Subject: Sorting arm for our recycling cells

Hello,

We build sorting cells for recycling plants and sell them through dealers, who also install and repair them. We need our own six-axis robot arm with a suction lance that picks bottles, cans and trays (up to 0.5 kg) off a belt and blows them off into bins. We expect 400 a year. Works cost should stay below €12,000 without the controller.

The arm must reach 911 mm to the wrist centre and carry 7 kg at the flange, tool included. The base must turn ±170° at 370°/s, with a stop that catches the loaded arm from full speed if the control fails. The wrist must hold 16.6 N m about its roll and bend axes and 9.4 N m about the flange axis, without time limit. When the lance lands, it must give at least 20 mm and press with less than 30 N.

Two fitters lift the arm by hand, so 40 kg is the limit. Arms stand close together: facing the belt, each may be 320 mm wide, hoses aside.

The halls are dusty and get hosed down, at 0 to 45 °C, over two shifts. We want IP67. Dealers must be able to replace worn parts on site.

It has to fit what we already have:
- Pedestal: four M10 bolts on a 138 mm square, and two 8 mm pins at (48, 80) and (−48, −80) mm from the centre.
- Tool face: ISO 9409-1-31.5-4-M5.
- Controller: 200 V servo outputs, 24 V, and 5 V RS-485 for encoders, through one cable with a size 10B plug (EN 175301-801).
- Lance air: two 10 mm hoses from the cell's valves, 5 bar, at times 6.

Some dealers will fit grippers instead of the lance. Please provide switched air for two double-acting grippers, and 24 V with signals, close to the wrist.

Regards,
Head of Product, sorting cells

## Design

**What the reach asks of each joint**

The links are 50 mm forward to the shoulder, 440 mm to the elbow, and 420 mm on to the wrist with a 35 mm offset. Stretched out they give 50 + 440 + √(420² + 35²) = 911 mm. The flange lies 80 mm further on.

The worst holding case is the arm level with 7 kg at the flange. The payload alone loads the shoulder with 7 × 9.81 × 0.94 = 65 N m. With links and drives I estimate 162 N m there and 65 N m at the elbow, both to be confirmed by weighing. The base axis carries no weight moment about itself, but it must accelerate and stop everything.

**Staying inside 320 mm**

The simplest shoulder has its motor on the joint axis. A 130 mm motor on the gear carrier's face, 82.5 mm from the middle, ends at 212 mm. With 118 mm on the other side that makes 330 mm, which is too wide. So the motors of shoulder, elbow and wrist bend lie across the inside of the links, and toothed belts drive the gears. The turret is then 236 mm over its covers. The hose holder reaches 168.5 mm to the left, so the whole is 287 mm wide.

Each hub sits in a fork rather than on one side. At the shoulder the two bearings are 103.5 mm apart, so the base drive's peak of 178 N m loads each with 178 / 0.1035 = 1.7 kN. The side opposite the gear is a hollow trunnion, so the harness passes the joint without a hollow gear.

**Six drives, checked for torque and speed**

All gears are strain wave sets, for their small size and lack of backlash. I count 0.7 for efficiency. Where the flexspline stands still, the ratio is one higher than the set's number.

- Base: 1.4 × 81 × 0.7 = 79 N m continuous, 178 N m peak from the gear. At 370°/s the motor runs at 5,000 rpm and generates 1.4 / 3 × 524 / √3 = 141 V, under the supply's 200.
- Shoulder: 1.91 × 22/18 × 101 × 0.7 = 165 N m against 162 needed. The gear is rated at 178 N m. Its input turns at 5,220 rpm at full speed, so it runs in oil.
- Elbow: 1.27 × 80 × 0.7 = 71 N m against 65. The belt limits the peak to 140 N m.
- Roll: 0.48 × 1.25 × 51 × 0.7 = 21.4 N m; the gear allows 21. Needed: 16.6.
- Bend: 0.32 × 1.5 × 101 × 0.7 = 33.9 N m; the gear allows 28. Needed: 16.6, and about 0.5 for the level wrist's own weight, together 17.1. A 50 to 1 set of this size allows only 17. At 275°/s the motor runs at 6,940 of its 7,000 rpm.
- Flange: 0.3 × 50 × 0.7 = 10.5 N m against 9.4. A 30 to 1 gear would give only 6.3.

Shoulder, elbow and bend use bare gear sets, because the forks already carry the bearings; complete units would pay for those twice. Base, roll and flange use units with a crossed roller bearing. At the base a 120 mm ball bearing shares the tilting moment.

**Links that two people can lift**

The base, turret, upper arm, elbow housing, forearm and wrist body are hollow, with motors and wires inside. Milled from solid, the upper arm would start as a block of about 27 kg. Die casting cannot draw its inner rooms. Iron would weigh 2.7 times as much. At 400 a year and this cost aim, cored sand castings in A356 aluminium fit best. Walls are mostly 4.5 to 6 mm. These six castings part on the middle plane with about 1.5° of draft, and faces to be machined get about 2 mm of stock. The two seats of each fork are bored in line.

Carriers, trunnions and guides are turned from aluminium bar; where a seal runs on them they are hard-anodised. Input shafts are C45 steel. The belt drives' motor plates are laser-cut steel.

**Stopping a runaway swing**

At 370°/s and full reach I estimate up to 360 J, motor included. A rigid stop that gave only 1° would see about 20 kN m. So the stop is a soft stainless finger that bends. It is 16 mm wide and about 13.6 mm thick near its root, with 16 mm of lever. At an assumed flow stress of 400 MPa it bends at 400 × (16 × 13.6² / 4) / 16 = 18.5 kN. At 71 mm from the axis that force would absorb 360 J in about 16°; as it must first build up, I allow 20°. But it falls as the finger leans: the root takes 18.5 × 16 = 296 N m, so 360 J need 360 / 296 = 1.2 rad, or 70° of bending. By 60° the 25 mm finger reaches only 12.5 mm high, under the lug's edge at 16 mm. A motor that still pushes with its peak of 178 N m adds 178 × 0.35 = 62 J over 20°. The finger meets its lug at 171° each way and is replaced after such a crash.

**Wires inside, air hoses outside**

The harness rises through the base's 22 mm bore, then through trunnions of 52 and 43 mm, the roll axis, and a 25 mm trunnion at the wrist. The roll axis leaves 16 mm. Two 10 mm hoses side by side need 20, so they run outside, through a bush on the elbow.

Three double solenoid valves sit in the forearm under a plate with six M5 working ports and a 12-pin tool socket. Running each gripper line from the base would add more hoses to the roll axis.

**A lance that swallows dirt**

A vacuum pump would need filters in this dust. Instead, compressed air enters a straight tube through ring slits: one slit sucks, the other blows. The item's air passes nothing narrower than 12.5 mm. A 50 mm cup at only 0.1 bar of vacuum holds 1,963 mm² × 0.01 MPa = 20 N.

The cup slides 24 mm on two plastic bushes. The spring, of 1.6 mm wire with a mean diameter of 29.4 mm and four coils, has 70,000 × 1.6⁴ / (8 × 29.4³ × 4) = 0.56 N/mm. Fully pressed it is 37.5 mm shorter than free, so it pushes with 21 N.

**Keeping water out**

Lip seals close the turning joints at base, shoulder, elbow, roll and bend. Most covers have solid nitrile gaskets; on the forearm's long covers the screws stand up to 120 mm apart, which the leak test must prove. Turret, fork and elbow covers have few screws, so they get closed-cell foam, with sleeves that set its squeeze. A relief valve opens at 0.15 bar. The joints' bearing seats are sized to stay tight up to 70 °C.

**Putting it together, and opening it again**

The turret goes onto the base first, then the stop finger through the connector window, then the base motor from below. The upper arm follows with its gear. Forearm and elbow are joined and set into the fork, and the wrist, built on the bench, slides into the forearm. Belts are tightened by sliding the motor plates ±1.5 mm. The harness goes in while the connector window is open; covers and tool come last. The stop finger and the belts of shoulder, elbow and bend can be replaced on site. The harness runs through the loop of the roll belt, so it must be drawn out before that belt can be changed.

**Check against the brief**

- Reach: met, 911 mm.
- Payload 7 kg: to be tested, warm. With the load centred on the flange's face, the shoulder has only 3 N m in hand at 0.7 efficiency, the elbow 6; stretched out, a centre some 40 mm further forward uses up the shoulder's. If weighing shows too little, that joint needs a stronger motor.
- Base swing: ±170° and 370°/s met. Stop: missed. The finger overlaps its lug by only 9 mm in height and slips under it before the arm stands. It must be thicker and overlap deeper, so that it overruns by 20° at most with the motor still pushing; its size, the room in the base and the hold of its two M8 screws and of the cast lug, which a thicker finger makes thinner, have to be worked out, then tested. After a crash it is scrap.
- Wrist moments: met by torque, with 21 N m about the roll axis, 28 about the bend axis and 10.5 about the flange axis. Holding them without time limit in sealed links at 45 °C isn't shown: the motors' temperatures must be measured, first at the flange axis, which has least in hand. The 100 to 1 gear set holds the bend's top speed to 275°/s, about half of what 50 to 1 would give; the brief sets no figure for it.
- Lance: met at rest, 24 mm and about 23 N of the 30 allowed, with the cup's own weight. Bush friction and the blow of landing come on top and have to be measured. Grip on 0.5 kg items during fast swings, and blowing them off into bins: to be tested.
- Mass: met. The budget is 29.7 kg; adding up the links gives an estimate nearer 34 kg, of 40 allowed.
- Width: met, 287 mm.
- IP67: to be tested, with a leak test at 0.1 bar on each arm.
- 0 to 45 °C and two shifts: to be tested. The harness twists ±190° at the roll axis and remains a wear part.
- Service on site: met for cup, stop finger and three of the four belts. Changing the roll belt, the harness, lip seals and gears: to be tested.
- Pedestal, tool face, 200 V supply and 10B plug: met, with M10 clearance holes on a 138 mm square, 8 mm pin holes at (48, 80) and (−48, −80), and four M5 on 31.5 mm. 24 V and 5 V RS-485 come through the same plug.
- Air: met, with two elbows for 10 mm hose; at 6 bar the ejector's 4 mm neck wall sees only 0.6 × 16 / 4 = 2.4 MPa. Grippers: met, with three valves for the two asked, and 24 V with signals at the tool socket.
- Cost: not costed; it has to be worked out against the €12,000 before release. Sand castings and bare gear sets serve it; reducer cases and motor shafts made to order work against it.

One trade-off needs care. The elbow could fold to −210°, but the hose holder meets the upper arm at −188°. With the holder fitted, the controller must stop at −185°; nothing mechanical prevents the collision. A control fault could tear off the air hoses there, so the elbow needs a fixed stop that catches it before −188°. Its strength has to be worked out, and it may cost a few degrees of fold. It can't save a hand: at −185° less than 10 mm is left between holder and upper arm, so the cell's guards must keep people out while the arm runs by itself, and whoever teaches it inside them needs slow speed and an enabling switch.

The model that follows still has the weak stop finger and no elbow stop. I won't release it until both are changed: the base stop protects people, and the elbow stop protects the air hoses.

design.py (build123d, millimetres) builds the pieces and their assembly, and ends with product, the parts list, where each made piece names the folder of its shop programs. Its other words: bodies: what moves as one, the first standing still; joins: how the copies of a body hold; joints: a tree, each at 0 in the pose drawn; stops: copies that meet at the end of a range; couples: gears, screws, belts and cables; springs: their two ends; order: each copy with the way it comes from, and how far; show: about six seconds of the product at work; stands: false if it is held, hung or bolted down; mounted: what a wall, door or bench holds; yearly: how many are made in a year; spec: the ratings, loads, sizes and flows of such a product; drives: what moves each axis; tools: tool points with their payload; harnesses: wires and cables with their ends, holds and runs, cut to length; tolerances: datums, sizes and fits that matter, by piece. Part 1 of 5:

FILE: design.py
"""Six-axis sorting arm, 911 mm reach and 7 kg payload, with a suction lance."""

import math
from collections import namedtuple
from functools import cache

from build123d import *


# ---------------------------------------------------------------- axes and pose
SHOULDER_X, SHOULDER_Z = 50, 330
UPPER_ARM, ELBOW_OFFSET, FOREARM, WRIST = 440, 35, 420, 80
LEAN, DIP, BEND, SPIN = 28, 37, 54, 12  # upper arm from upright, forearm below level, J5, J6
SHOULDER, ELBOW, KNUCKLE, CENTRE = (SHOULDER_X, SHOULDER_Z), (0, UPPER_ARM), (FOREARM, 0), (0, 0)
FRONT, BACK, LEFT, RIGHT, UP, DOWN = (1, 0, 0), (-1, 0, 0), (0, 1, 0), (0, -1, 0), (0, 0, 1), (0, 0, -1)

ON_BASE = Location()
ON_ARM = Pos(SHOULDER_X, 0, SHOULDER_Z) * Rot(0, LEAN, 0)
ON_ELBOW = ON_ARM * Pos(0, 0, UPPER_ARM) * Rot(0, DIP - LEAN, 0)
ON_FOREARM = ON_ELBOW * Pos(0, 0, ELBOW_OFFSET)
ON_WRIST = ON_FOREARM * Pos(FOREARM, 0, 0) * Rot(0, BEND, 0)
ON_TOOL = ON_WRIST * Pos(WRIST, 0, 0) * Rot(0, -90, 0) * Rot(0, 0, SPIN)


def polar(centre, r, angle):
    return (centre[0] + r * math.cos(math.radians(angle)), centre[1] + r * math.sin(math.radians(angle)))


def ring(pcd, n, start=0, centre=CENTRE):
    return [polar(centre, pcd / 2, start + k * 360 / n) for k in range(n)]


def mirrored(pcd, *angles):
    return [polar(CENTRE, pcd / 2, side * a) for a in angles for side in (1, -1)]


def grid(us, vs):
    return [(u, v) for u in us for v in vs]


def shifted(spots, centre, angle=0):
    """Spots or circles, turned by angle and then moved to centre."""
    return [(*polar(polar(centre, s[0], angle), s[1], angle + 90), *s[2:]) for s in spots]


def box(u0, u1, v0, v1, r):
    """The corner circles of a rounded rectangle."""
    return [(u1 - r, v0 + r, r), (u1 - r, v1 - r, r), (u0 + r, v1 - r, r), (u0 + r, v0 + r, r)]


def grown(circles, by):
    return [(u, v, r + by) for u, v, r in circles]


def slots(spots, width, way, travel=3):
    return [[(*polar(s, side * travel / 2, way), width / 2) for side in (1, -1)] for s in spots]


# ---------------------------------------------------------------- shop sizes
DRAFT, STOCK, PRESS, SLIP, LEAD_IN = 1.5, 2, 0.02, 0.01, 0.5
COAT = 0.04  # what the hard coat adds to a diameter; pilots and seal tracks are turned so much smaller
GASKET_SHEET, GASKET = 0.6, 0.5  # free and squeezed
FOAM_SHEET, FOAM = 1.5, 1  # covers whose screws lie far apart have self-adhesive closed-cell gaskets, which seal at 0.1 MPa
LIMITER_D, LIMITER_L = 6, 4  # a sleeve round each of their screws sets the squeeze
PITCH = {2: 0.4, 2.5: 0.45, 3: 0.5, 4: 0.7, 5: 0.8, 6: 1, 8: 1.25}
CLEAR = {2.5: 2.9, 3: 3.4, 4: 4.5, 5: 5.5, 6: 6.6, 8: 8.5}
SINK = {3: 6.5, 4: 8, 5: 10, 6: 11}
PLATE, PANEL_T = 3.04, 4.76  # sheet of the motor plates and the bottom plate, and of the connector plate
PIN_D, PIN_L, PIN_SEAT = 4, 10, 6  # dowels, and how deep they are pressed
SHIM = 0.46  # chosen at assembly from 0.3 to 0.76, so that a pair of bearings has no end play


def seat_d(bearing):
    """A steel ring stays tight in this bore of aluminium up to 70 C. The inner rings of the joints' bearings slide on."""
    return round(0.9995 * bearing.outer_d, 2)


# ---------------------------------------------------------------- drives
# J2 and J3 have bare strain wave gear sets of the high-torque series, J5 one of the flat series; sizes along the axis count from the flexspline's boss.
Gear = namedtuple("Gear", "size ratio rated grams d width cup length boss_d boss_t bore ring_m ring_holes boss_m boss_holes")
G2 = Gear(32, 100, 178, 890, 110, 14, 28, 44, 52, 3.2, 26, 5, ring(100, 12), 8, ring(40, 8))
G3 = Gear(25, 80, 82, 420, 85, 10, 24, 37, 40, 3, 20, 4, ring(75, 12), 6, ring(30, 8))
G5 = Gear(20, 100, 28, 130, 70, 6, 8, 14, 32, 2, 20, 3, ring(62, 12), 3, ring(26, 12))
G2_Y, G3_Y, G5_Y, CAM_HUB_D, CAM_HUB_L = 43, 44, 29.5, 26, 20  # the cups of J2 and J5 open inward, that of J3 outward
Round = namedtuple("Round", "d outer_d width")  # bearings and shaft seals
J2_BEARING, J3_BEARING, INPUT_BEARING, TAIL_BEARING = Round(90, 115, 13), Round(70, 90, 10), Round(15, 28, 7), Round(8, 16, 5)
J1_BEARING, ROTOR_BEARING, J5_BEARING, WRIST_BEARING = Round(120, 136, 8), Round(35, 47, 7), Round(60, 75, 7), Round(8, 19, 6)
J1_SEAL, J2_SEAL, J3_SEAL, J4_SEAL, J5_SEAL = Round(120, 140, 7.5), Round(95, 115, 8), Round(80, 90, 5), Round(84, 94, 5), Round(65, 75, 4)
INPUT_SEAL = Round(17, 26, 6)
J2_SHELF, J2_TAIL_Y, J3_TAIL_Y = G2_Y - G2.cup - G2.width, -3, G3_Y + 2.5
CARRIER_SCREWS, GEAR_CAP_SCREWS = ring(104, 12), [polar(CENTRE, 54, 266.5 + 22 * k) for k in range(-2, 3)]
CARRIER_PIN, GEAR_CAP_PIN = [polar(CENTRE, 52, 255)], [polar(CENTRE, 54, 277.5)]
# The other axes have units with a crossed roller bearing; sizes count back from the output face.
# Their cases are made to order round catalogue gear sets, and are listed as bought with them
Reducer = namedtuple("Reducer", "size ratio rated peak grams out_d body_d flange_d flange_from flange_to length bore flange_m flange_holes out_m out_holes")
R1 = Reducer(25, 80, 82, 178, 1750, 76, 90, 115, 6, 14, 46, 27, 4, ring(103, 8, 22.5), 5, ring(65, 8, 22.5))
R4 = Reducer(17, 50, 21, 44, 850, 54, 64, 84, 13, 20, 43, 19, 3, ring(74, 8, 22.5), 4, ring(45, 6))
R6 = Reducer(17, 50, 11, 23, 480, 46, 68, 68, -6, 19, 19, 0, 3, ring(59, 6, 30), 3, mirrored(32, 22.5, 90, 157.5))
Motor = namedtuple("Motor", "watts torque amps grams frame corner_d length cap_d cap_l pilot_d pcd screw_m shaft_d shoulder key end_m")
SHOULDER_MOTOR = Motor(600, 1.91, 4.5, 1900, 60, 78, 130, 46, 22, 50, 70, 4, 14, 8.5, 5, 5)
BIG_MOTOR = Motor(400, 1.27, 2.6, 1500, 60, 78, 112, 46, 22, 50, 70, 4, 14, 22, 5, 5)
ROLL_MOTOR = Motor(150, 0.48, 1.5, 680, 40, 53, 92, 34, 16, 30, 46, 3, 8, 5.5, 3, 4)
WRIST_MOTOR = Motor(100, 0.32, 1.0, 790, 60, 78, 77.5, 46, 16, 50, 70, 4, 8, 5.5, 3, 4)  # of the flat series, which lies across the forearm with its brake
# A pulley has one flange, at its root or at its tip. Those of a pair lie on opposite sides of the belt, which slides straight on.
Pulley = namedtuple("Pulley", "pitch teeth belt width flange_d hub at_tip", defaults=(0, False))
SHOULDER_PINION, SHOULDER_PULLEY = Pulley(5, 18, 15, 18, 32, at_tip=True), Pulley(5, 22, 15, 18, 39, 4)
ELBOW_PINION, ELBOW_PULLEY = Pulley(5, 18, 9, 12, 32, at_tip=True), Pulley(5, 18, 9, 12, 32, 2.5)
WRIST_PINION, WRIST_PULLEY = Pulley(3, 20, 6, 9, 22, at_tip=True), Pulley(3, 30, 6, 9, 32, 0.5)
PULLEY_SINK = 3.3  # for the end screw's washer
ROLL_PINION, ROLL_PULLEY = Pulley(3, 32, 6, 9, 33), Pulley(3, 40, 6, 9, 41)
J2_BELT, J3_BELT, J4_BELT, J5_BELT = 335, 470, 204, 333  # pitch lengths


def centres(length, a, b):
    """Distance between two pulleys in a belt of that length."""
    r1, r2, c = a.teeth * a.pitch / math.tau, b.teeth * b.pitch / math.tau, length / 3
    for _ in range(12):
        slant = math.asin((r1 - r2) / c)
        c = (length - r1 * (math.pi + 2 * slant) - r2 * (math.pi - 2 * slant)) / (2 * math.cos(slant))
    return c


J2_BELT_WAY, J3_BELT_WAY, J4_BELT_WAY, J5_BELT_WAY = 249, 266.5, 278, 182.5  # from the reducer to its motor
J2_MOTOR = polar(SHOULDER, centres(J2_BELT, SHOULDER_PULLEY, SHOULDER_PINION), J2_BELT_WAY)
J3_MOTOR = polar(ELBOW, centres(J3_BELT, ELBOW_PULLEY, ELBOW_PINION), J3_BELT_WAY)
ROLL_AXIS = (0, ELBOW_OFFSET)
J4_MOTOR = polar(ROLL_AXIS, centres(J4_BELT, ROLL_PULLEY, ROLL_PINION), J4_BELT_WAY)
J5_MOTOR = polar(KNUCKLE, centres(J5_BELT, WRIST_PULLEY, WRIST_PINION), J5_BELT_WAY)
J2_MOTOR_TILT = 10  # its back follows the turret's roof
BIG_WINDOW, BIG_PLATE_SCREWS = box(-32, 32, -32, 33, 8.2), [(-37.5, 8), (37.5, 8), (-8, 39.5)]
SMALL_WINDOW, SMALL_PLATE_SCREWS = box(-32, 32, -31, 31, 8.2), grid((-36.5, 36.5), (0,))
Trunnion = namedtuple("Trunnion", "d outer_d width seal pilot_d bore flange_d flange_t shim reach journal screw_m holes")
T2 = Trunnion(60, 78, 10, Round(65, 80, 8), 65, 52, 86, 4, SHIM, 20.5, 10, 4, ring(76, 4))
T3 = Trunnion(50, 65, 7, Round(55, 68, 8), 55, 43, 74, 4, SHIM, 22.5, 7, 4, ring(65, 4, 45))
T5 = Trunnion(30, 42, 7, Round(35, 42, 4), 35, 25, 52, 2.5, SHIM, 10, 7, 3, ring(43, 4, 45))
# Mastering: at zero a gauge pin goes through the right cheek into the next link of J2, J3 and J5, and lies in a notch across J1 and J4.
# J6 is set by the tool flange's pin hole, square to the wrist's side face
J2_ZERO, J3_ZERO, J5_ZERO = [polar(CENTRE, 50, 45)], [polar(CENTRE, 42, 90)], [polar(CENTRE, 34.5, 45)]

# ---------------------------------------------------------------- base
BASE_R, BASE_H, FOOT, FOOT_R, FOOT_H = 86, 172, 190, 112, 15
FOOT_HOLES, FOOT_PINS = grid((-69, 69), (-69, 69)), [(48, 80), (-48, -80)]
BOX_X, BOX_HALF, BOX_TOP = -112, 55, 146  # connector box
BOX_WINDOW, BOX_SCREWS = box(-44, 44, 23, 136, 10), grid((-49.5, 49.5), (17, 77, 137))
DECK_LOW, DECK_TOP, J1_PILOT_D = 100, 108, 53  # carries the J1 drive
J1_MOTOR_SCREWS = ring(95, 4, 45)
FLOOR_D, FLOOR_SINK, FLOOR_SCREWS = 164, 6.5, ring(153, 12)
J1_BEARING_Z = BASE_H - J1_SEAL.width - J1_BEARING.width  # it shares the arm's tilting moment with the reducer's bearing
J1_STOP, STOP_SEAT, STOP_Y, STOP_Z = 171, 48.5, 29, 128.5
STOP_SCREWS = grid((-STOP_Y, STOP_Y), (STOP_Z,))
FINGER_T, FINGER_TAPER, FINGER_HALF, FINGER_TOP = 8, 10, 39, 151  # thickness at the lug's edge, slope of each flank, half the foot's width
LUG_Z, LUG_BLEND, BASE_CEILING = 142, 2, 153.5
# The finger's foot comes up through this gap in the deck
FINGER_WAY = [(-70, -FINGER_HALF, 3), (-47, -FINGER_HALF, 3), (*CENTRE, -58), (-47, FINGER_HALF, 3), (-70, FINGER_HALF, 3)]
J1_ZERO = slots([(-BASE_R - 1, 0)], PIN_D, 0)[0]


def finger_flank(z):
    """Half the stop finger's thickness at that height."""
    return FINGER_T / 2 - (z - LUG_Z) * math.tan(math.radians(FINGER_TAPER))


STOP_LUG = [(z, [(x, 0, x * math.sin(math.radians(J1_STOP)) - finger_flank(z) + blend) for x in (66, 84)])
            for z, blend in ((LUG_Z, 0), (FINGER_TOP, 0), (BASE_CEILING, LUG_BLEND))]  # its flanks lie flat on the finger's

# ---------------------------------------------------------------- turret
DRUM_R, DRUM_Z, SPIGOT_D, SPIGOT_Z = BASE_R, BASE_H + 1, J1_BEARING.d - 2, DECK_TOP + R1.flange_to
TURRET_GAP, TURRET_SIDE, TURRET_WIDE, CHEEK_BLEND, ROOF_BLEND = 67, 78, 118, 8, 14
ROOF_PLUG, ROOF_SLANT, ROOF_PLUG_D, ROOF_PLUG_L = (43, -13, 246), 38, 20, 4  # closes the hole through which the sand is cleared
TURRET_CHEEK = [(*SHOULDER, 63), (0, 256, 53), (6.5, 225, 50)]
TURRET_CROWN = [(*SHOULDER, 36), (10, 266, 30), (12, 242, 27)]
SHOULDER_SCREW_R, SHOULDER_SCREW_WAYS = 56.5, (15, 135)
TURRET_SCREWS = [*(polar(SHOULDER, SHOULDER_SCREW_R, a) for a in SHOULDER_SCREW_WAYS), (-45, 264), (56, 248)]
TURRET_LUGS, LUG_Y = [(-39, 183), (47, 183)], 88  # take the transport bracket
TURRET_TIE = (14, 277)

# ---------------------------------------------------------------- upper arm
HUB_R, HUB_HALF, HUB_BLEND, FORK_BLEND = 62, 65.5, 4, 8
FRONT_HOLES, FRONT_HOLES_X = grid((-44, 44), (305,)), 25
GEAR_ROOM_D, DISC_T, DISC_SQUARE, DISC_SQUARE_H = 104, 10, box(-35, 35, -35, 35, 10), 4
J2_WEB, J2_SEAT_TOP, J2_RELIEF = J2_SHELF - DISC_T, J2_SHELF + G2.width + 1, 0.3  # above the circular spline the bore is relieved
J2_BEARING_Y = HUB_HALF - J2_SEAL.width - J2_BEARING.width
FORK_GAP, FORK_SIDE, FORK_WIDE = 57, 70, 112
FORK_CHEEK, FORK_CROWN = [(*ELBOW, 54.5), (-12, 252, 56)], [(*ELBOW, 30), (-16, 268, 31)]
FORK_SCREWS = [*(polar(ELBOW, 48.5, a) for a in (-17, 77, 167)), polar((-12, 252), 49.5, -8), polar((-12, 252), 49.5, 188)]
FORK_TIE = (-6, 345)
RIDGE_R = 12  # inside the ridge of the crotch, which is thus thick enough to feed the right cheek as the casting freezes
STEM = [(4, -59, 59, 63, 28, 30), (60, -62, 50, 63, 28, 35), (120, -64, 45, 63, 28, 36), (180, -66, 43, 63, 28, 34),
        (245, -67, 42, 63, 24, 26)]  # z, back, front, half width, corner radii
STEM_TIE, RIB_Y, RIB_T, RIB_PAD_T = (-13, 140), -13, 5, 7  # the rib is about as thin as the walls that it meets, with a pad for the tie's screw
STEM_SEAT, STEM_COVER = 54, (90, 192)
STEM_SCREWS = grid((-46, 19), (101, 181))
STEM_WINDOW, CHEEK_POCKETS = box(-39, 12, 100, 182, 10), [(1, box(-48, 35, 306, 378, 10)), (-1, box(-48, -19, 306, 390, 10)), (-1, box(7, 35, 326, 390, 10))]

# ---------------------------------------------------------------- elbow housing
ELBOW_FRONT, ELBOW_HALF, ELBOW_RING = 96, 55.5, 52
J3_BEARING_Y = ELBOW_HALF - J3_SEAL.width - J3_BEARING.width
ELBOW_ROWS = [(-90, 54, -54, 92), (40, 54, -54, 92), (66, 54, -41, 91), (ELBOW_FRONT + 5, 51, -16, 89)]  # x, half width, bottom, top
ELBOW_SLANT, ELBOW_BACK = 18, 56  # the rear face leans forward, and lies so far from J3
ROLL_WALL, ROLL_FACE = 69, 77  # the wall that carries the J4 reducer
ROLL_PILLARS, PILLAR_L = [(-30, 12), (28, 24), (0, 68)], 16
J4_ZERO = slots([(0, -55.5)], PIN_D, 90, 6)[0]
ELBOW_COVER_SCREWS = grid((-44, 44), (-65, 68))
ELBOW_LIP = 7.5  # the width of the sealing faces of housing and cover
HOLDER_X, HOLDER_Z = 87, 88
HOLDER_SCREWS, SPARE_HOLES = [(HOLDER_X, -38), (HOLDER_X, 38)], [(58, -10), (58, 10)]

# ---------------------------------------------------------------- forearm and wrist
FORE_BACK, FORE_SEAM, FORE_GAP, FORE_SIDE, FORE_WIDE = ELBOW_FRONT + 1, 181, 34, 39, 52
FORE_HALF, KNUCKLE_R, SLOT_X = 50, 42, 338
FORE_OUTLINE = [(*KNUCKLE, KNUCKLE_R), (300, 0, FORE_HALF)]
SHORT_SCREWS = grid((105, 173), (-43, 43))
LONG_SCREWS = [*grid((189, 309), (-43, 43)), *(polar(KNUCKLE, 36, a) for a in (-90, 0, 90))]
J5_PLATE_Y, FORE_RIB, FORE_TONGUE, TONGUE_Z = 33, 179, 189, 17
VALVE_PLATE, VALVE_SEAT, VALVE_PLATE_T = (198, 324, 23), 48, 6.35
VALVE_SCREWS, VALVE_WINDOW = grid((204, 318), (-17, 17)), box(210, 312, -18, 18, 7)
BARREL_R, BARREL_HALF, NOSE_R, NECK_X, NOSE_X = 41, 33, 34, 48, 53
FLANGE_X, GREASE_PORT = NOSE_X + R6.length, [(0, 7)]
GREASE_WAY = [G5.ring_holes[3]]  # from the plug along the barrel, and through this hole of the circular spline
J5_SPLINE_SCREWS = [s for s in G5.ring_holes[1:] if s not in GREASE_WAY]  # the J6 motor passes under the first hole
J5_BEARING_Y, J5_LID_Y = BARREL_HALF - J5_SEAL.width - J5_BEARING.width, G5_Y - G5.length - 2 * SHIM
J5_CARRIER_SCREWS, J5_INPUT_Y = ring(46, 10, 18), FORE_SIDE - 1  # the belt runs between their heads; the outer face of the input bearing
J6_MOTOR_D, J6_STEP_D, J6_TAIL_D, J6_FLANGE_D, J6_FLANGE_T = 52, 41, 28, 65, 2
J6_MOTOR_X, J6_STEP_X, J6_TAIL_X = 39, 36.7, -14  # where each ends

# ---------------------------------------------------------------- machined features
# A face is the plane that a cutter comes from; spots on it are given in the two other coordinates of the piece.
Site = namedtuple("Site", "origin u v out")
Flat = namedtuple("Flat", "name site outline height")  # all that stands on the site within the outline is taken off
Bore = namedtuple("Bore", "name site spot d depth cored fit lead_in", defaults=(0, False, LEAD_IN))
Spigot = namedtuple("Spigot", "name site spot d outer_d height lead_in", defaults=(0,))
Groove = namedtuple("Groove", "name site spot d outer_d height")
Drill = namedtuple("Drill", "name site spots d depth blind", defaults=(False,))
Ream = namedtuple("Ream", "name site spots d depth")
Sink = namedtuple("Sink", "name site spots d height")  # counterbores and spot faces; the site is their floor
Cone90 = namedtuple("Cone90", "name site spots d")
Tap = namedtuple("Tap", "name site spots d depth through pitch", defaults=(False, None))


def at_x(x, way):
    return Site(Vector(x, 0, 0), Vector(LEFT), Vector(UP), Vector(way, 0, 0))


def at_y(y, way=None):
    return Site(Vector(0, y, 0), Vector(FRONT), Vector(UP), Vector(0, way or math.copysign(1, y), 0))


def at_z(z, way=1):
    return Site(Vector(0, 0, z), Vector(FRONT), Vector(LEFT), Vector(0, 0, way))


def elbow_back(off=0):
    x, z = polar(CENTRE, 1, 180 - ELBOW_SLANT)
    return Site(Vector(x, 0, z) * (ELBOW_BACK + off), Vector(RIGHT), Vector(z, 0, -x), Vector(x, 0, z))


def turret_roof():
    x, z = polar(CENTRE, 1, ROOF_SLANT)
    return Site(Vector(ROOF_PLUG), Vector(RIGHT), Vector(z, 0, -x), Vector(x, 0, z))


def point(site, spot, off=0):
    return site.origin + site.u * spot[0] + site.v * spot[1] + site.out * off


def plane(site, spot=CENTRE, off=0, angle=0):
    """The plane at a spot, with z out of the site and x at that angle on it."""
    u, v = polar(CENTRE, 1, angle)
    return Plane(point(site, spot, off), x_dir=site.u * u + site.v * v, z_dir=site.out)


def pitch_of(tap):
    return tap.pitch or PITCH[tap.d]


def core_of(tap):
    """Diameter and depth of a thread's drilled hole."""
    return round(tap.d - pitch_of(tap), 1), tap.depth + (0 if tap.through else 2 * pitch_of(tap))


def cutters(cut):
    """The solids that a machined feature takes away."""
    def rod(spot, d, low, high):
        return Solid.make_cylinder(d / 2, high - low, plane(cut.site, spot, low, 33))

    def lead_in(spot, d, size):
        return Solid.make_cone(d / 2 - 0.2, d / 2 + size, size + 0.2, plane(cut.site, spot, -size - 0.2, 33))

    match cut:
        case Flat():
            sheet = Plane(cut.site.origin, x_dir=cut.site.u, z_dir=cut.site.u.cross(cut.site.v))
            return [Solid.extrude(sheet * Face(hull(cut.outline)), cut.site.out * cut.height)]
        case Bore():
            return [rod(cut.spot, cut.d, -cut.depth, 0), *([lead_in(cut.spot, cut.d, cut.lead_in)] if cut.fit and cut.lead_in else [])]
        case Spigot() if cut.lead_in:
            return [plane(cut.site, cut.spot, angle=33) * turned((cut.d, 0), (cut.outer_d, 0), (cut.outer_d, cut.height), (cut.d - 2 * cut.lead_in, cut.height),
                                                                 (cut.d, cut.height - cut.lead_in))]
        case Spigot() | Groove():
            return [rod(cut.spot, cut.outer_d, 0, cut.height) - rod(cut.spot, cut.d, 0, cut.height)]
        case Drill() | Ream():
            return [rod(s, cut.d, -cut.depth, 0) for s in cut.spots]
        case Sink():
            return [rod(s, cut.d, 0, cut.height) for s in cut.spots]
        case Cone90():
            return [lead_in(s, 1, cut.d / 2 - 0.5) for s in cut.spots]
        case Tap():
            d, depth = core_of(cut)
            return [rod(s, cut.d, -cut.depth, 0) for s in cut.spots] + [rod(s, d, -depth, -cut.depth) for s in cut.spots if not cut.through]


def machine(cuts):
    """Takes the features off the part that is being built."""
    for cut in cuts:
        add(cutters(cut), mode=Mode.SUBTRACT, clean=False)


# ---------------------------------------------------------------- shapes
def tangents(circles):
    """For each circle of an outline (anticlockwise), the angles at which the outline meets and leaves it."""
    if len(circles) == 1:
        return [(0, 360)]
    leave = []
    for (u0, v0, r0), (u1, v1, r1) in zip(circles, circles[1:] + circles[:1]):
        leave.append(math.degrees(math.atan2(v1 - v0, u1 - u0) - math.acos((r0 - r1) / math.hypot(u1 - u0, v1 - v0))))
    return [(a, a + (b - a) % 360 - (360 if c[2] < 0 else 0)) for c, a, b in zip(circles, leave[-1:] + leave, leave)]


def hull(circles):
    """The outline of arcs and straight lines round circles (u, v, r); a negative radius is an inside corner."""
    if len(circles) == 1:
        return Wire.make_circle(circles[0][2], Plane(circles[0][:2]))
    arcs = [[polar(c, c[2], t) for t in (a, (a + b) / 2, b)] for c, (a, b) in zip(circles, tangents(circles))]
    return Wire([e for arc, after in zip(arcs, arcs[1:] + arcs[:1]) for e in (Edge.make_three_point_arc(*arc), Edge.make_line(arc[2], after[0]))])


def cornered(*corners):
    """The circles that round the corners (u, v, r) of a polygon, anticlockwise."""
    circles = []
    for before, (u, v, r), after in zip(corners[-1:] + corners, corners, corners[1:] + corners[:1]):
        a, b = math.atan2(v - before[1], u - before[0]), math.atan2(after[1] - v, after[0] - u)
        turn = (b - a + math.pi) % math.tau - math.pi
        r = math.copysign(r, turn)
        circles.append((*polar((u, v), r / math.cos(turn / 2), math.degrees(a + turn / 2) + 90), r))
    return circles


def across(rows, ruled=True):
    """A solid through outlines (y, circles) that lie in planes of x and z."""
    return Solid.make_loft([Plane.XZ.offset(-y) * hull(circles) for y, circles in rows], ruled)


def slope(run):
    return run * math.tan(math.radians(DRAFT))


def drafted(circles, half):
    """A slab with that outline at y = +-half, which swells by the draft toward the parting at y = 0."""
    return across([(-half, circles), (0, grown(circles, slope(half))), (half, circles)])


def blended(circles, half, r):
    """The gap of a fork: a drafted slab whose edges leave a blend at each cheek."""
    rows = [(half, -r), (half - r / 3, -0.36 * r), (half - r, 0)]
    return across([*((-y, grown(circles, g)) for y, g in rows), (0, grown(circles, slope(half))), *((y, grown(circles, g)) for y, g in rows[::-1])])


def pocket(circles, y0, y1, taper, r=2.5):
    """A cast recess with its mouth at y0 and its rounded floor at y1."""
    with BuildPart() as room:
        add(across([(y0, circles), (y1, grown(circles, -taper))]))
        fillet(room.edges().group_by(Axis.Y)[-1 if y1 > y0 else 0], r)
    return room.part


def peg(site, spot, r, length):
    """A round body whose axis lies in the parting; its ends are drafted. It reaches length behind the site."""
    place = plane(site, spot, angle=0 if abs(site.u.Y) else 90)
    with BuildPart() as body:
        with BuildSketch(Plane.XZ):
            Polygon((-r - 1, -length), (0, -length - slope(r + 1)), (r + 1, -length), (r + 1, 0), (0, slope(r + 1)), (-r - 1, 0), align=None)
        extrude(amount=r + 1, both=True)
        Cylinder(r, 2 * (length + r), mode=Mode.INTERSECT)
    return place * body.part


def boss(spot, r, y0, y1):
    """A drafted boss along y, of radius r at its free end y1."""
    return Solid.make_cone(r + slope(abs(y1 - y0)), r, abs(y1 - y0), plane(at_y(y0, math.copysign(1, y1 - y0)), spot, angle=90))


def turned(*profile):
    """A body of revolution about z from (diameter, z) corners."""
    with BuildPart() as body:
        with BuildSketch(Plane.XZ):
            Polygon(*[(d / 2, z) for d, z in profile], align=None)
        revolve(axis=Axis.Z)
    return body.part


def barrel_section(half, low, high, r=7, bulge=2.5):
    """A rounded rectangle with crowned sides; top and bottom keep their draft up to the middle."""
    h, a, b, mid = half - bulge, low + bulge, high - bulge, (low + high) / 2
    with BuildSketch() as shape:
        with BuildLine():
            ThreePointArc((0, low), (h / 2, low + 0.37 * bulge), (h, a))
            ThreePointArc((h, a), (half, mid), (h, b))
            ThreePointArc((h, b), (h / 2, high - 0.37 * bulge), (0, high))
            mirror(about=Plane.YZ)
        make_face()
        fillet([v for v in shape.vertices() if abs(v.X) > 1], r)
    return shape.sketch.face().outer_wire()


DEEP_DOME = [(0, 0), (0.035, 0.2), (0.1, 0.4), (0.25, 0.59), (0.48, 0.77), (0.74, 0.93), (1, 1)]  # shares of the way in and the way up
LOW_DOME = [(0, 0), (0.06, 0.3), (0.22, 0.58), (0.45, 0.8), (0.72, 0.93), (1, 1)]
COVER_WALL = 3.4


def dome(rim, crown, y0, y1, profile=DEEP_DOME):
    """A cover's body, from its rim at y0 to its flat crown at y1."""
    return across([(y0 + (y1 - y0) * up, [tuple(p + (q - p) * inward for p, q in zip(a, b)) for a, b in zip(rim, crown)]) for inward, up in profile], ruled=False)


def casting(outer, cores, cuts):
    with BuildPart() as piece:
        add(outer)
        for core in cores:
            add(core, mode=Mode.SUBTRACT, clean=False)
        machine(cuts)
    return piece.part


def other_hand(part):
    with BuildPart() as piece:
        add(part)
        mirror(about=Plane.XZ, mode=Mode.REPLACE)
    return piece.part


# ================================================================ castings; all part at y = 0
def box_blend(wall=0):
    """The connector box's sides run into the barrel."""
    return [(0, 0, BASE_R - 0.2 - wall), (-75.3, 74.5, -20 - wall), (-96, 50 - wall, 4), (-96, wall - 50, 4), (-75.3, -74.5, -20 - wall)]


@cache
def base_outer():
    with BuildPart() as body:
        add(drafted(box(-FOOT / 2 + 1, FOOT / 2 - 1, -1.6, FOOT_H + 1, 2), FOOT / 2))
        Cylinder(FOOT_R, 60, mode=Mode.INTERSECT)
        add(peg(at_z(BASE_H + 1.6), CENTRE, BASE_R, BASE_H - 6))
        add(drafted(box(BOX_X - 1.6, -40, 6, BOX_TOP, 3), BOX_HALF))
        add(block(box_blend(), 0, BASE_H) & drafted(box(BOX_X, 0, 8, BOX_TOP - 1.5, 3), BASE_R))
    return body.part


@cache
def base_cores():
    inside = 2 * BASE_R - 10
    with BuildPart() as room:
        add(turned((0, 8), (140, 8), (140, 13), (inside, 24), (inside, 96), (inside - 10, 101), (108, 101), (102, DECK_LOW - STOCK), (48, DECK_LOW - STOCK),
                   (48, DECK_TOP + 2),
                   (88, DECK_TOP + 2), (94, DECK_TOP), (inside - 10, DECK_TOP), (inside, 113), (inside, BASE_CEILING - 2), (inside - 4, BASE_CEILING),
                   (0, BASE_CEILING)))
        add(Solid.make_loft([Plane.XY.offset(z) * hull(outline) for z, outline in STOP_LUG], ruled=True), mode=Mode.SUBTRACT)
        add(block(FINGER_WAY, DECK_LOW, DECK_TOP + 1))
        add(peg(at_z(-20, -1), CENTRE, 71, 31))
        add(peg(at_z(BASE_H + 20), CENTRE, 63, BASE_H + 22 - LUG_Z))
        add(across([(y, box(BOX_X + 11, -55, 22, 97, 4)) for y in (-49, 49)]))
        add(across([(y, box(BOX_X + 11, -63, 90, BOX_TOP - 5, 4)) for y in (-48, 48)]))
        add(drafted(box(BOX_X - 22, BOX_X + 16, 28, 131, 3), 39))
        add(block(box_blend(5.5), 26, 94))
    return [room.part]


BASE_CUTS = [
    Flat("mounting face", at_z(0, -1), box(-100, 100, -100, 100, 1), 4.5),
    Bore("recess of the bottom plate", at_z(0, -1), CENTRE, FLOOR_D + 1, FLOOR_SINK, 138),
    Bore("face of the motor housing", at_z(DECK_LOW - STOCK, -1), CENTRE, 106, STOCK, 46),
    Tap("bottom plate screws", at_z(FLOOR_SINK, -1), FLOOR_SCREWS, 4, 8),
    Tap("motor screws", at_z(DECK_LOW, -1), J1_MOTOR_SCREWS, 4, 10, True),
    Drill("anchor holes", at_z(0, -1), FOOT_HOLES, 11, FOOT_H + 3),
    Ream("holes for the pedestal's pins", at_z(0, -1), FOOT_PINS, 8, 10),
    Flat("top face", at_z(BASE_H), box(-88, 88, -88, 88, 1), 4.5),
    Bore("seal seat", at_z(BASE_H), CENTRE, J1_SEAL.outer_d, J1_SEAL.width, 124, True),
    Bore("bearing seat", at_z(BASE_H - J1_SEAL.width), CENTRE, seat_d(J1_BEARING), J1_BEARING.width, 124, True),
    Bore("relief of its inner ring", at_z(J1_BEARING_Z), CENTRE, 130, J1_BEARING_Z - LUG_Z + 0.5, 122),
    Flat("zero notch", at_z(BASE_H - 5), J1_ZERO, 5),
    Bore("pilot of the reducer", at_z(DECK_TOP + 2), CENTRE, R1.out_d, 2, 48, True),
    Bore("pilot of the motor housing", at_z(DECK_TOP), CENTRE, J1_PILOT_D, DECK_TOP - DECK_LOW + 1, 48, True),
    Drill("reducer screws", at_z(DECK_TOP), R1.out_holes, CLEAR[R1.out_m], DECK_TOP - DECK_LOW),
    Sink("anchor faces", at_z(FOOT_H), FOOT_HOLES, 22, 4),
    Flat("connector face", at_x(BOX_X, -1), box(-58, 58, 2, 150, 1), 4),
    Flat("connector window", at_x(BOX_X + 12, -1), BOX_WINDOW, 12),
    Tap("connector plate screws", at_x(BOX_X, -1), BOX_SCREWS, 4, 8),
]


def make_base():
    return casting(base_outer(), base_cores(), BASE_CUTS)


@cache
def turret_outer():
    with BuildPart() as body:
        add(peg(at_z(DRUM_Z - 1.5, -1), CENTRE, DRUM_R, 92))
        add(peg(at_z(SPIGOT_Z - 1.5, -1), CENTRE, J1_SEAL.d / 2 + STOCK, 57))
        add(drafted(TURRET_CHEEK, TURRET_SIDE + STOCK))
        add([boss(lug, 7, side * 55, side * LUG_Y) for lug in TURRET_LUGS for side in (1, -1)])
    return body.part


@cache
def turret_cores():
    def between_cheeks(deeper):
        return blended(cornered((-115, 234.4 - deeper, 10), (33 - deeper / 2, 263 - deeper, 15), (102 - deeper, 174, 10), (145, 174, 10), (145, 420, 10),
                                (-115, 420, 10)), TURRET_GAP, CHEEK_BLEND)

    with BuildPart() as roof:  # its front runs into the drum
        add(Solid.make_cylinder(DRUM_R + 0.2, 110, plane(at_z(DRUM_Z - 8), angle=180)))
        add(between_cheeks(0), mode=Mode.SUBTRACT)
        fillet([e for e in roof.edges(Select.NEW) if (e @ 0.5).X > DRUM_R - 20], ROOF_BLEND)
    gap = between_cheeks(10) - roof.part
    with BuildPart() as room:
        add(turned((0, 128), (84, 128), (84, 135), (108, 141), (108, 174), (118, 179), (150, 179), (160, 184), (160, 270), (0, 270)))
        add(across([(y, cornered((-95, 120, 3), (90, 120, 3), (90, 176, 3), (29.5, 254.5, 17), (-95, 231, 3))) for y in (-TURRET_GAP + 1, TURRET_GAP - 1)]),
            mode=Mode.INTERSECT)
        add(peg(at_z(SPIGOT_Z - 22, -1), CENTRE, 43, 33))
        add([across([(side * 60, shifted(grown(BIG_WINDOW, -1.5), J2_MOTOR, J2_MOTOR_TILT)), (side * 102, shifted(grown(BIG_WINDOW, -3), J2_MOTOR, J2_MOTOR_TILT))])
             for side in (1, -1)])
        add(across([(y, shifted(box(-32.5, 32.5, -33, 32.2, 8), J2_MOTOR, J2_MOTOR_TILT)) for y in (-65, 65)]))
    return [gap, room.part]


def gauge_hole(site, spots, depth):
    """The mastering pin's way through a cheek; a plug closes it."""
    return [Tap("plug of the gauge hole", site, spots, 5, 4.3), Ream("gauge hole", site, spots, PIN_D, depth + 1)]


TURRET_CUTS = [
    Flat("reducer face", at_z(SPIGOT_Z, -1), box(-63, 63, -63, 63, 1), 4),
    Spigot("spigot", at_z(J1_BEARING_Z - 2, -1), CENTRE, SPIGOT_D, 130, J1_BEARING_Z - 2 - SPIGOT_Z, 0.8),
    Spigot("journal", at_z(DRUM_Z, -1), CENTRE, J1_BEARING.d - 2 * SLIP, 2 * DRUM_R + 4, DRUM_Z - J1_BEARING_Z + 2, 0.8),
    Flat("zero notch", at_z(DRUM_Z + 5, -1), J1_ZERO, 5),
    Sink("mouths of the stop finger's screws", at_x(-STOP_SEAT, -1), STOP_SCREWS, CLEAR[8], 6),
    Tap("its screws", at_x(-STOP_SEAT, -1), STOP_SCREWS, 8, 18.5, True),
    Bore("J1 reducer seat", at_z(SPIGOT_Z, -1), CENTRE, R1.body_d, 17, 84, True),
    Tap("J1 reducer screws", at_z(SPIGOT_Z, -1), R1.flange_holes, R1.flange_m, 9),
    *(cut for side in (1, -1) for cut in (
        Flat("cover face", at_y(side * TURRET_SIDE), grown(TURRET_CHEEK, 0.4), 8),
        Flat("window", at_y(side * 64), shifted(BIG_WINDOW, J2_MOTOR, J2_MOTOR_TILT), TURRET_SIDE - 64),
        Tap("cover screws", at_y(side * TURRET_SIDE), TURRET_SCREWS, 4, 7.5),
        Tap("lugs", at_y(side * LUG_Y), TURRET_LUGS, 6, 10))),
    Bore("seat of the gear carrier", at_y(TURRET_SIDE), SHOULDER, J2_SEAL.d, 12, 0, True),
    Tap("gear carrier screws", at_y(TURRET_SIDE), shifted(CARRIER_SCREWS, SHOULDER), 4, 7.5),
    Ream("its dowel", at_y(TURRET_SIDE), shifted(CARRIER_PIN, SHOULDER), PIN_D - PRESS, PIN_SEAT),
    Tap("motor plate screws", at_y(TURRET_SIDE), shifted(BIG_PLATE_SCREWS, J2_MOTOR, J2_MOTOR_TILT), 4, 7.5),
    Bore("trunnion seat", at_y(-TURRET_SIDE), SHOULDER, T2.pilot_d, 12, 0, True),
    Tap("trunnion and tie screws", at_y(-TURRET_SIDE), [*shifted(T2.holes, SHOULDER), TURRET_TIE], 4, 7.5),
    *gauge_hole(at_y(-TURRET_SIDE), shifted(J2_ZERO, SHOULDER), TURRET_SIDE - TURRET_GAP),
    Flat("face of the core plug", turret_roof(), [(0, 0, ROOF_PLUG_D / 2 + 1.5)], 2),
    Bore("seat of the core plug", turret_roof(), CENTRE, ROOF_PLUG_D, 8, 0, True),
]


def make_turret():
    return casting(turret_outer(), turret_cores(), TURRET_CUTS)


@cache
def stem(wall=0):
    def row(z, back, front, half, rb, rf):
        return Plane.XY.offset(z) * hull(grown(cornered((front + 1.5, 0, 300), (front - 1.5, half, rf), (back + 1.5, half, rb), (back - 1.5, 0, 300),
                (back + 1.5, -half, rb), (front - 1.5, -half, rf)), -wall))
    return Solid.make_loft([row(*r) for r in STEM])


@cache
def upper_arm_outer():
    with BuildPart() as body:
        add(stem())
        add(boss(CENTRE, HUB_R - 1, 0, HUB_HALF + STOCK) + boss(CENTRE, HUB_R - 1, 0, -HUB_HALF - STOCK))
        fillet(body.edges(Select.NEW), HUB_BLEND)
        add(drafted(FORK_CHEEK, FORK_SIDE + STOCK))
        fillet(body.edges(Select.NEW), FORK_BLEND)
        add([pocket(outline, side * (FORK_SIDE + 3), side * (FORK_GAP + 6), 2) for side, outline in CHEEK_POCKETS], mode=Mode.SUBTRACT)
        seat = box(-80, 66, STEM_COVER[0] + STOCK, STEM_COVER[1] - STOCK, 2)  # the stem covers' seats are cast sunk, so that their frames stay thin
        add([across([(side * (STEM_SEAT + STOCK), seat), (side * FORK_SIDE, grown(seat, 0.5))]) for side in (1, -1)], mode=Mode.SUBTRACT)
    return body.part


@cache
def upper_arm_cores():
    crotch = cornered((-100, 273, 12), (20, 331, 5), (52, 212, 12), (90, 212, 12), (90, 520, 12), (-100, 520, 12))
    gap = blended(crotch, FORK_GAP, 6)
    with BuildPart() as room:
        add(stem(4.5))
        add(Rot(-90, 0, 0) * turned((0, -60), (108, -60), (114, -57), (114, 57), (108, 60), (0, 60)))
        add([boss(CENTRE, 58.5, 70, J2_WEB - 4.5), boss(CENTRE, 44, -70, -44), boss(J2_ZERO[0], 6, -70, -56)], mode=Mode.SUBTRACT)
        add(boss(CENTRE, 35, -38, -88))
        add([across([(side * y, box(-80, 80, STEM_COVER[0] - 6, STEM_COVER[1] + 6, 1)) for y in (48, 70)]) for side in (1, -1)], mode=Mode.SUBTRACT)
        add(across([(y, cornered((-52, 210, 14), (30, 210, 14), (35, 248, 20), (15, 320, RIDGE_R), (-60, 283, 6), (-60, 235, 20))) for y in (-57, 57)]))
        add([Solid.make_cone(5.5, 7, 12, plane(at_x(FRONT_HOLES_X - 13, 1), s)) for s in FRONT_HOLES], mode=Mode.SUBTRACT)
        for side in (1, -1):
            add(across([(side * y, shifted(grown(BIG_WINDOW, g), J3_MOTOR)) for y, g in ((48, -1.5), (90, -3))]))
            add(across([(side * y, grown(STEM_WINDOW, g)) for y, g in ((40, 0), (80, -1.5))]))
        for half, thick in ((70, RIB_T), (14, RIB_PAD_T)):
            add(across([(RIB_Y - 1.5 + y, shifted(box(-half, half, -8, 8, 3), STEM_TIE)) for y in (0, thick)]), mode=Mode.SUBTRACT)
        add(Rot(-90, 0, 0) * turned((0, -20), (64, -20), (64, J2_WEB + STOCK), (GEAR_ROOM_D, J2_WEB + STOCK), (GEAR_ROOM_D, HUB_HALF), (GEAR_ROOM_D - 2, 92), (0, 92)))
    return [gap, room.part]


def trunnion_seats(t, half, cored, zero):
    """The right side of a link: the seal lies outside the bearing."""
    seats = [Bore("seal seat", at_y(-half), CENTRE, t.seal.outer_d, t.seal.width, cored, True),
             Bore("bearing seat", at_y(t.seal.width - half), CENTRE, seat_d(t), t.width, cored, True)]
    if t.seal.outer_d == t.outer_d:
        seats = [Bore("seat of seal and bearing", at_y(-half), CENTRE, seat_d(t), t.seal.width + t.width, cored, True)]
    return [*seats, Ream("gauge hole", at_y(-half), zero, PIN_D, 5)]


# The two larger seats of the shoulder are beyond the boring head, so all three are jig-ground to IT6 in one holding
SHOULDER_SEATS = [Bore("seat of seal and bearing", at_y(HUB_HALF), CENTRE, seat_d(J2_BEARING), J2_SEAL.width + J2_BEARING.width, GEAR_ROOM_D - 2, True),
                  Bore("way of the circular spline", at_y(J2_BEARING_Y), CENTRE, G2.d + 2 * J2_RELIEF, J2_BEARING_Y - J2_SEAT_TOP, GEAR_ROOM_D - 2),
                  Bore("seat of circular spline and output disc", at_y(J2_SEAT_TOP), CENTRE, G2.d, J2_SEAT_TOP - J2_WEB, GEAR_ROOM_D - 2, True, J2_RELIEF),
                  *trunnion_seats(T2, HUB_HALF, 68, J2_ZERO)]
UPPER_ARM_CUTS = [
    *(cut for side in (1, -1) for cut in (
        Flat("fork cover face", at_y(side * FORK_SIDE), box(-72, 58, 193, 498, 1), 4),
        Flat("hub face", at_y(side * HUB_HALF), box(-64, 64, -64, 64, 1), 3),
        Flat("stem cover face", at_y(side * STEM_SEAT), box(-82, 66, STEM_COVER[0] - 0.5, STEM_COVER[1] + 0.5, 10), 11),
        Flat("window", at_y(side * 47), shifted(BIG_WINDOW, J3_MOTOR), FORK_SIDE - 47),
        Tap("fork cover screws", at_y(side * FORK_SIDE), FORK_SCREWS, 4, 7.5),
        Tap("stem cover screws", at_y(side * STEM_SEAT), STEM_SCREWS, 4, 6, True))),
    *SHOULDER_SEATS,
    Bore("face of the web", at_y(J2_WEB + 3, 1), CENTRE, 84, 3, 62),
    Flat("square hole", at_y(J2_WEB - 5.5, 1), grown(DISC_SQUARE, 0.05), 5.5),
    Bore("seat of the J3 gear", at_y(FORK_SIDE), ELBOW, G3.d, 14, 0, True),
    Tap("gear cap screws", at_y(FORK_SIDE), shifted(GEAR_CAP_SCREWS, ELBOW), 5, 9.2),
    Ream("its dowel", at_y(FORK_SIDE), shifted(GEAR_CAP_PIN, ELBOW), PIN_D - PRESS, PIN_SEAT),
    Tap("motor plate screws", at_y(FORK_SIDE), shifted(BIG_PLATE_SCREWS, J3_MOTOR), 4, 7.5),
    Bore("trunnion seat", at_y(-FORK_SIDE), ELBOW, T3.pilot_d, 14, 0, True),
    Tap("trunnion and tie screws", at_y(-FORK_SIDE), [*shifted(T3.holes, ELBOW), FORK_TIE], 4, 7.5),
    *gauge_hole(at_y(-FORK_SIDE), shifted(J3_ZERO, ELBOW), FORK_SIDE - FORK_GAP),
    Flat("seat of the tie mount", at_y(RIB_Y), shifted(box(-11, 11, -18, 18, 10), STEM_TIE), 2),
    Tap("its screw", at_y(RIB_Y), [STEM_TIE], 4, 6, True),
    Sink("faces of the equipment holes", at_x(FRONT_HOLES_X, 1), FRONT_HOLES, 9, 4),
    Tap("equipment holes", at_x(FRONT_HOLES_X, 1), FRONT_HOLES, 4, 7.5),
]


def make_upper_arm():
    return casting(upper_arm_outer(), upper_arm_cores(), UPPER_ARM_CUTS)


def elbow_shell(wall=0):
    return Solid.make_loft([Plane.YZ.offset(x) * barrel_section(half - wall, low + 1.2 * wall, high - wall) for x, half, low, high in ELBOW_ROWS], True)


def behind_elbow(off, v):
    p = point(elbow_back(off), (0, v))
    return (p.X, p.Z, 2)


@cache
def elbow_outer():
    with BuildPart() as body:
        add(elbow_shell())
        add(drafted(cornered((ELBOW_FRONT + 1, -70, 2), (ELBOW_FRONT + 1, 110, 2), behind_elbow(1.6, 100), behind_elbow(1.6, -95)), 56), mode=Mode.INTERSECT)
        add([boss(CENTRE, ELBOW_RING - 1, side * 30, side * (ELBOW_HALF + STOCK)) for side in (1, -1)])
    return body.part


@cache
def elbow_cores():
    with BuildPart() as room:
        add(elbow_shell(5))
        add(across([(y, cornered((ROLL_WALL - 1.6, -70, 2), (ROLL_WALL - 1.6, 110, 2), behind_elbow(5, 100), behind_elbow(5, -95))) for y in (-60, 60)]),
            mode=Mode.INTERSECT)
        rim = across([(y, cornered(behind_elbow(-4, -95), behind_elbow(-4, 100), behind_elbow(8, 100), behind_elbow(8, -95))) for y in (-60, 60)])
        add(rim - elbow_shell(ELBOW_LIP), mode=Mode.SUBTRACT)
        add([Solid.make_cone(6.2, 8.4, 22, plane(elbow_back(-16), s, angle=math.degrees(math.atan2(s[1], s[0])))) for s in ELBOW_COVER_SCREWS], mode=Mode.SUBTRACT)
        add([boss(CENTRE, 49.5, 56, 35), boss(CENTRE, 38, -56, -38), boss(J3_ZERO[0], 6, -56, -46)], mode=Mode.SUBTRACT)
        add(across([(y, box(50, 80, 78, 100, 3)) for y in (-18, 18)]), mode=Mode.SUBTRACT)
        add(boss(CENTRE, 29, -34, -76))
        add(drafted(cornered(behind_elbow(-3, -80), behind_elbow(-3, 84), behind_elbow(26, 84), behind_elbow(26, -80)), 58) - elbow_outer())
        add(peg(at_x(ELBOW_FRONT + 22, 1), ROLL_AXIS, 38, 37))
        add(peg(at_x(ELBOW_FRONT, 1), ROLL_AXIS, 15, 35))
    return [room.part]

ELBOW_CUTS = [
    Flat("front face", at_x(ELBOW_FRONT, 1), box(-55, 55, -25, 93, 1), 4),
    Bore("seal seat", at_x(ELBOW_FRONT, 1), ROLL_AXIS, R4.flange_d + 10, 5, 74, True),
    Bore("room of the J4 reducer", at_x(ELBOW_FRONT - 5, 1), ROLL_AXIS, R4.flange_d + 3, 12, 28),
    Bore("pilot of the J4 reducer", at_x(ROLL_FACE + 2, 1), ROLL_AXIS, R4.out_d, 2, 28, True),
    Bore("way of the input shaft", at_x(ROLL_FACE, 1), ROLL_AXIS, 35, 10, 28),
    Drill("J4 output screws", at_x(ROLL_FACE, 1), shifted(R4.out_holes, ROLL_AXIS), CLEAR[R4.out_m], 9),
    Tap("pillars", at_x(ROLL_FACE + 2, 1), ROLL_PILLARS, 4, 12, True),
    Flat("zero notch", at_x(ELBOW_FRONT - 4, 1), shifted(J4_ZERO, ROLL_AXIS), 4),
    Flat("rear face", elbow_back(), box(-58, 58, -82, 86, 1), 4),
    Tap("cover screws", elbow_back(), ELBOW_COVER_SCREWS, 4, 7.5),
    Sink("faces of the J4 output screws and pillars", at_x(ROLL_WALL, -1), [*shifted(R4.out_holes, ROLL_AXIS), *ROLL_PILLARS], 13, 2),
    *(Flat("side ring", at_y(side * ELBOW_HALF), box(-54, 54, -54, 54, 1), 4) for side in (1, -1)),
    Bore("seat of the seal", at_y(ELBOW_HALF), CENTRE, seat_d(J3_BEARING), ELBOW_HALF - J3_TAIL_Y, 0, True),
    Groove("pilot of the flexspline", at_y(G3_Y), CENTRE, G3.bore - 0.03, 70, J3_TAIL_Y - G3_Y),
    Groove("seat of the bearing", at_y(J3_BEARING_Y), CENTRE, G3.boss_d + 2, seat_d(J3_BEARING), J3_TAIL_Y - J3_BEARING_Y),
    Groove("relief of its inner ring", at_y(J3_BEARING_Y - 0.8), CENTRE, G3.boss_d + 8, 85, 0.8),
    Bore("seat of the tail bearing", at_y(J3_TAIL_Y), CENTRE, TAIL_BEARING.outer_d + 0.02, TAIL_BEARING.width + 0.2, 0, True),
    Bore("relief of the shaft's end", at_y(J3_TAIL_Y - TAIL_BEARING.width - 0.2), CENTRE, 13, 1),
    Tap("flexspline screws", at_y(G3_Y), G3.boss_holes, G3.boss_m, 9.5, True),
    *trunnion_seats(T3, ELBOW_HALF, 56, J3_ZERO),
    Flat("seat of the hose holder", at_z(HOLDER_Z), box(HOLDER_X - 9, HOLDER_X + 13, -66, 66, 10), 4),
    Tap("hose holder screws", at_z(HOLDER_Z), HOLDER_SCREWS, 5, 10),
    Sink("faces of the equipment holes", at_z(90), SPARE_HOLES, 9, 3),
    Tap("equipment holes", at_z(90), SPARE_HOLES, 4, 7.5),
]


def make_elbow_housing():
    return casting(elbow_outer(), elbow_cores(), ELBOW_CUTS)


def fore_outline(back, r=3, more=0):
    """The forearm seen from the side, from x = back to the wrist."""
    half, knee = FORE_HALF + more, FORE_OUTLINE[1][0]
    return [(*KNUCKLE, KNUCKLE_R + more), (knee, half - 300, 300), (back + r, half - r, r), (back + r, r - half, r), (knee, 300 - half, 300)]


@cache
def forearm_outer():
    wide = FORE_SIDE + STOCK
    halves = [across([(side * y, fore_outline(FORE_BACK - 1.6 - slope(wide - y), more=crown)) for y, crown in ((0, 3), (wide / 2, 1.9), (wide, -0.2))], ruled=False)
              for side in (1, -1)]
    return halves[0] + halves[1]


@cache
def forearm_cores():
    slot = box(SLOT_X, FOREARM + 70, -75, 75, 8)
    rows = [(FORE_GAP, -5), (FORE_GAP - 1.5, -1.7), (FORE_GAP - 5, 0)]
    with BuildPart() as gap:
        add(across([*((-y, grown(slot, g)) for y, g in rows), (0, grown(slot, 1)), *((y, grown(slot, g)) for y, g in rows[::-1])]))
        add([boss(KNUCKLE, 34, side * FORE_SIDE, side * (FORE_GAP - STOCK)) for side in (1, -1)], mode=Mode.SUBTRACT)
        for way in (1, -1):  # scoops that clear the wrist's nose
            add(across([(y, grown(shifted(box(-26, 26, -16, 16, 12), (368, way * 46)), g)) for y, g in ((-35.5, -5), (-32, 0), (32, 0), (35.5, -5))]))
    with BuildPart() as room:
        add(across([(y, box(FORE_BACK + 14, SLOT_X - 6, -h, h, 6)) for y, h in ((-30, 45), (0, 47), (30, 45))]))
        add(across([(y, box(VALVE_PLATE[0] - 2, SLOT_X, VALVE_SEAT - 9, 60, 2)) for y in (-35, 35)]), mode=Mode.SUBTRACT)
        add(drafted(box(114, 168, -35, 35, 8), 58))
        add(drafted(box(194, 242, -35, 35, 8), 58))
        add(drafted(shifted(grown(SMALL_WINDOW, -2.5), J5_MOTOR), 58))
        add([boss(s, 6.5, FORE_SIDE, 24) for s in shifted(SMALL_PLATE_SCREWS, J5_MOTOR)], mode=Mode.SUBTRACT)
        add(across([(y, box(FORE_RIB - 5, FORE_RIB + 5, -60, 60, 2)) for y in (5, 12)]), mode=Mode.SUBTRACT)
        for part in (box(FORE_RIB, FORE_TONGUE + 7, -4.5, 4.5, 2), box(FORE_TONGUE + 4, FORE_TONGUE + 10, -7, 7, 2)):  # a rib's T-shaped tongue takes the harness's tie
            add(across([(y, shifted(part, (0, TONGUE_Z))) for y in (5, 12)]), mode=Mode.SUBTRACT)
        add(peg(at_x(FORE_BACK - 22, -1), CENTRE, 30, 40))
    return [gap.part, room.part]


FORE_TIE = (335, 22)
FOREARM_CUTS = [
    *(cut for side in (1, -1) for cut in (
        Flat("cover face", at_y(side * FORE_SIDE), box(FORE_BACK - 5, FOREARM + 45, -53, 53, 1), 4),
        Tap("cover screws", at_y(side * FORE_SIDE), SHORT_SCREWS + LONG_SCREWS[:4], 3, 6),
        Tap("cover screws at the wrist", at_y(side * FORE_SIDE), LONG_SCREWS[4:], 3, 5, True))),
    Flat("seat of the motor plate", at_y(J5_PLATE_Y), shifted([*SMALL_WINDOW[:1], (36, 0, 8.5), *SMALL_WINDOW[1:3], (-36, 0, 8.5), *SMALL_WINDOW[3:]], J5_MOTOR),
         FORE_SIDE - J5_PLATE_Y),
    Flat("window of the motor", at_y(23), shifted(SMALL_WINDOW, J5_MOTOR), J5_PLATE_Y - 23),
    Tap("motor plate screws", at_y(J5_PLATE_Y), shifted(SMALL_PLATE_SCREWS, J5_MOTOR), 4, 9, True),
    Bore("room of the pulley", at_y(FORE_SIDE), KNUCKLE, WRIST_PULLEY.flange_d + 2, FORE_SIDE - J5_INPUT_Y),
    Bore("seat of the input bearing", at_y(J5_INPUT_Y), KNUCKLE, seat_d(WRIST_BEARING), J5_INPUT_Y - FORE_GAP + STOCK + 0.5, 0, True),
    Sink("faces of the gear carrier's screws", at_y(J5_INPUT_Y), shifted(J5_CARRIER_SCREWS, KNUCKLE), SINK[3], FORE_SIDE - J5_INPUT_Y),
    Drill("gear carrier screws", at_y(J5_INPUT_Y), shifted(J5_CARRIER_SCREWS, KNUCKLE), CLEAR[3], 6),
    Ream("gauge hole, under the gasket", at_y(-FORE_SIDE), shifted(J5_ZERO, KNUCKLE), PIN_D, FORE_SIDE - FORE_GAP + STOCK),
    Bore("trunnion seat", at_y(-FORE_SIDE), KNUCKLE, T5.pilot_d, FORE_SIDE - FORE_GAP + STOCK + 0.5, 0, True),
    Tap("trunnion screws", at_y(-FORE_SIDE), shifted(T5.holes, KNUCKLE), 3, FORE_SIDE - FORE_GAP + STOCK, True),
    Tap("tie screw", at_y(-FORE_SIDE), [FORE_TIE], 3, 5.5),
    Flat("rear face", at_x(FORE_BACK, -1), box(-43, 43, -56, 56, 1), 4),
    Bore("J4 reducer seat", at_x(FORE_BACK, -1), CENTRE, R4.body_d, 25, 58, True),
    Tap("J4 reducer screws", at_x(FORE_BACK, -1), R4.flange_holes, R4.flange_m, 7),
    Flat("zero notch", at_x(FORE_BACK + 4, -1), J4_ZERO, 4),
    Flat("seat of the valve plate", at_z(VALVE_SEAT - GASKET), box(VALVE_PLATE[0] - 1, VALVE_PLATE[1] + 1, -24, 24, 4.2), 6.5),
    Flat("valve window", at_z(VALVE_SEAT - 10), VALVE_WINDOW, 10 - GASKET),
    Tap("valve plate screws", at_z(VALVE_SEAT - GASKET), VALVE_SCREWS, 3, 6),
    Flat("inner faces of the cheeks", at_z(-KNUCKLE_R), box(FOREARM - 52, FOREARM + 53, -FORE_GAP, FORE_GAP, 10), 2 * KNUCKLE_R + 4),
]


def make_forearm():
    return casting(forearm_outer(), forearm_cores(), FOREARM_CUTS)


@cache
def wrist_outer():
    wide = BARREL_HALF + STOCK
    with BuildPart() as body:
        add(Rot(-90, 0, 0) * turned((0, -wide), (2 * BARREL_R - 4, -wide), (2 * BARREL_R - 2, -2), (2 * BARREL_R + 2, 0), (2 * BARREL_R, wide), (0, wide)))
        add(peg(at_x(NECK_X + 1.5, 1), CENTRE, NOSE_R, 45))
    return body.part


@cache
def wrist_cores():
    with BuildPart() as room:
        add(Rot(-90, 0, 0) * turned((0, -50), (36, -50), (38, -19.5), (64, -19.5), (69, -17), (69, 2), (63, 5), (52, 5), (52, J5_LID_Y + STOCK), (66, J5_LID_Y + STOCK),
                                    (64, 50), (0, 50)))
        add(boss((0, 34), 6.5, 6, 1), mode=Mode.SUBTRACT)
        add([peg(at_x(NECK_X + 20, 1), CENTRE, 23.5, 26), peg(at_x(NECK_X, 1), CENTRE, 12.5, 32)])
    return [room.part]
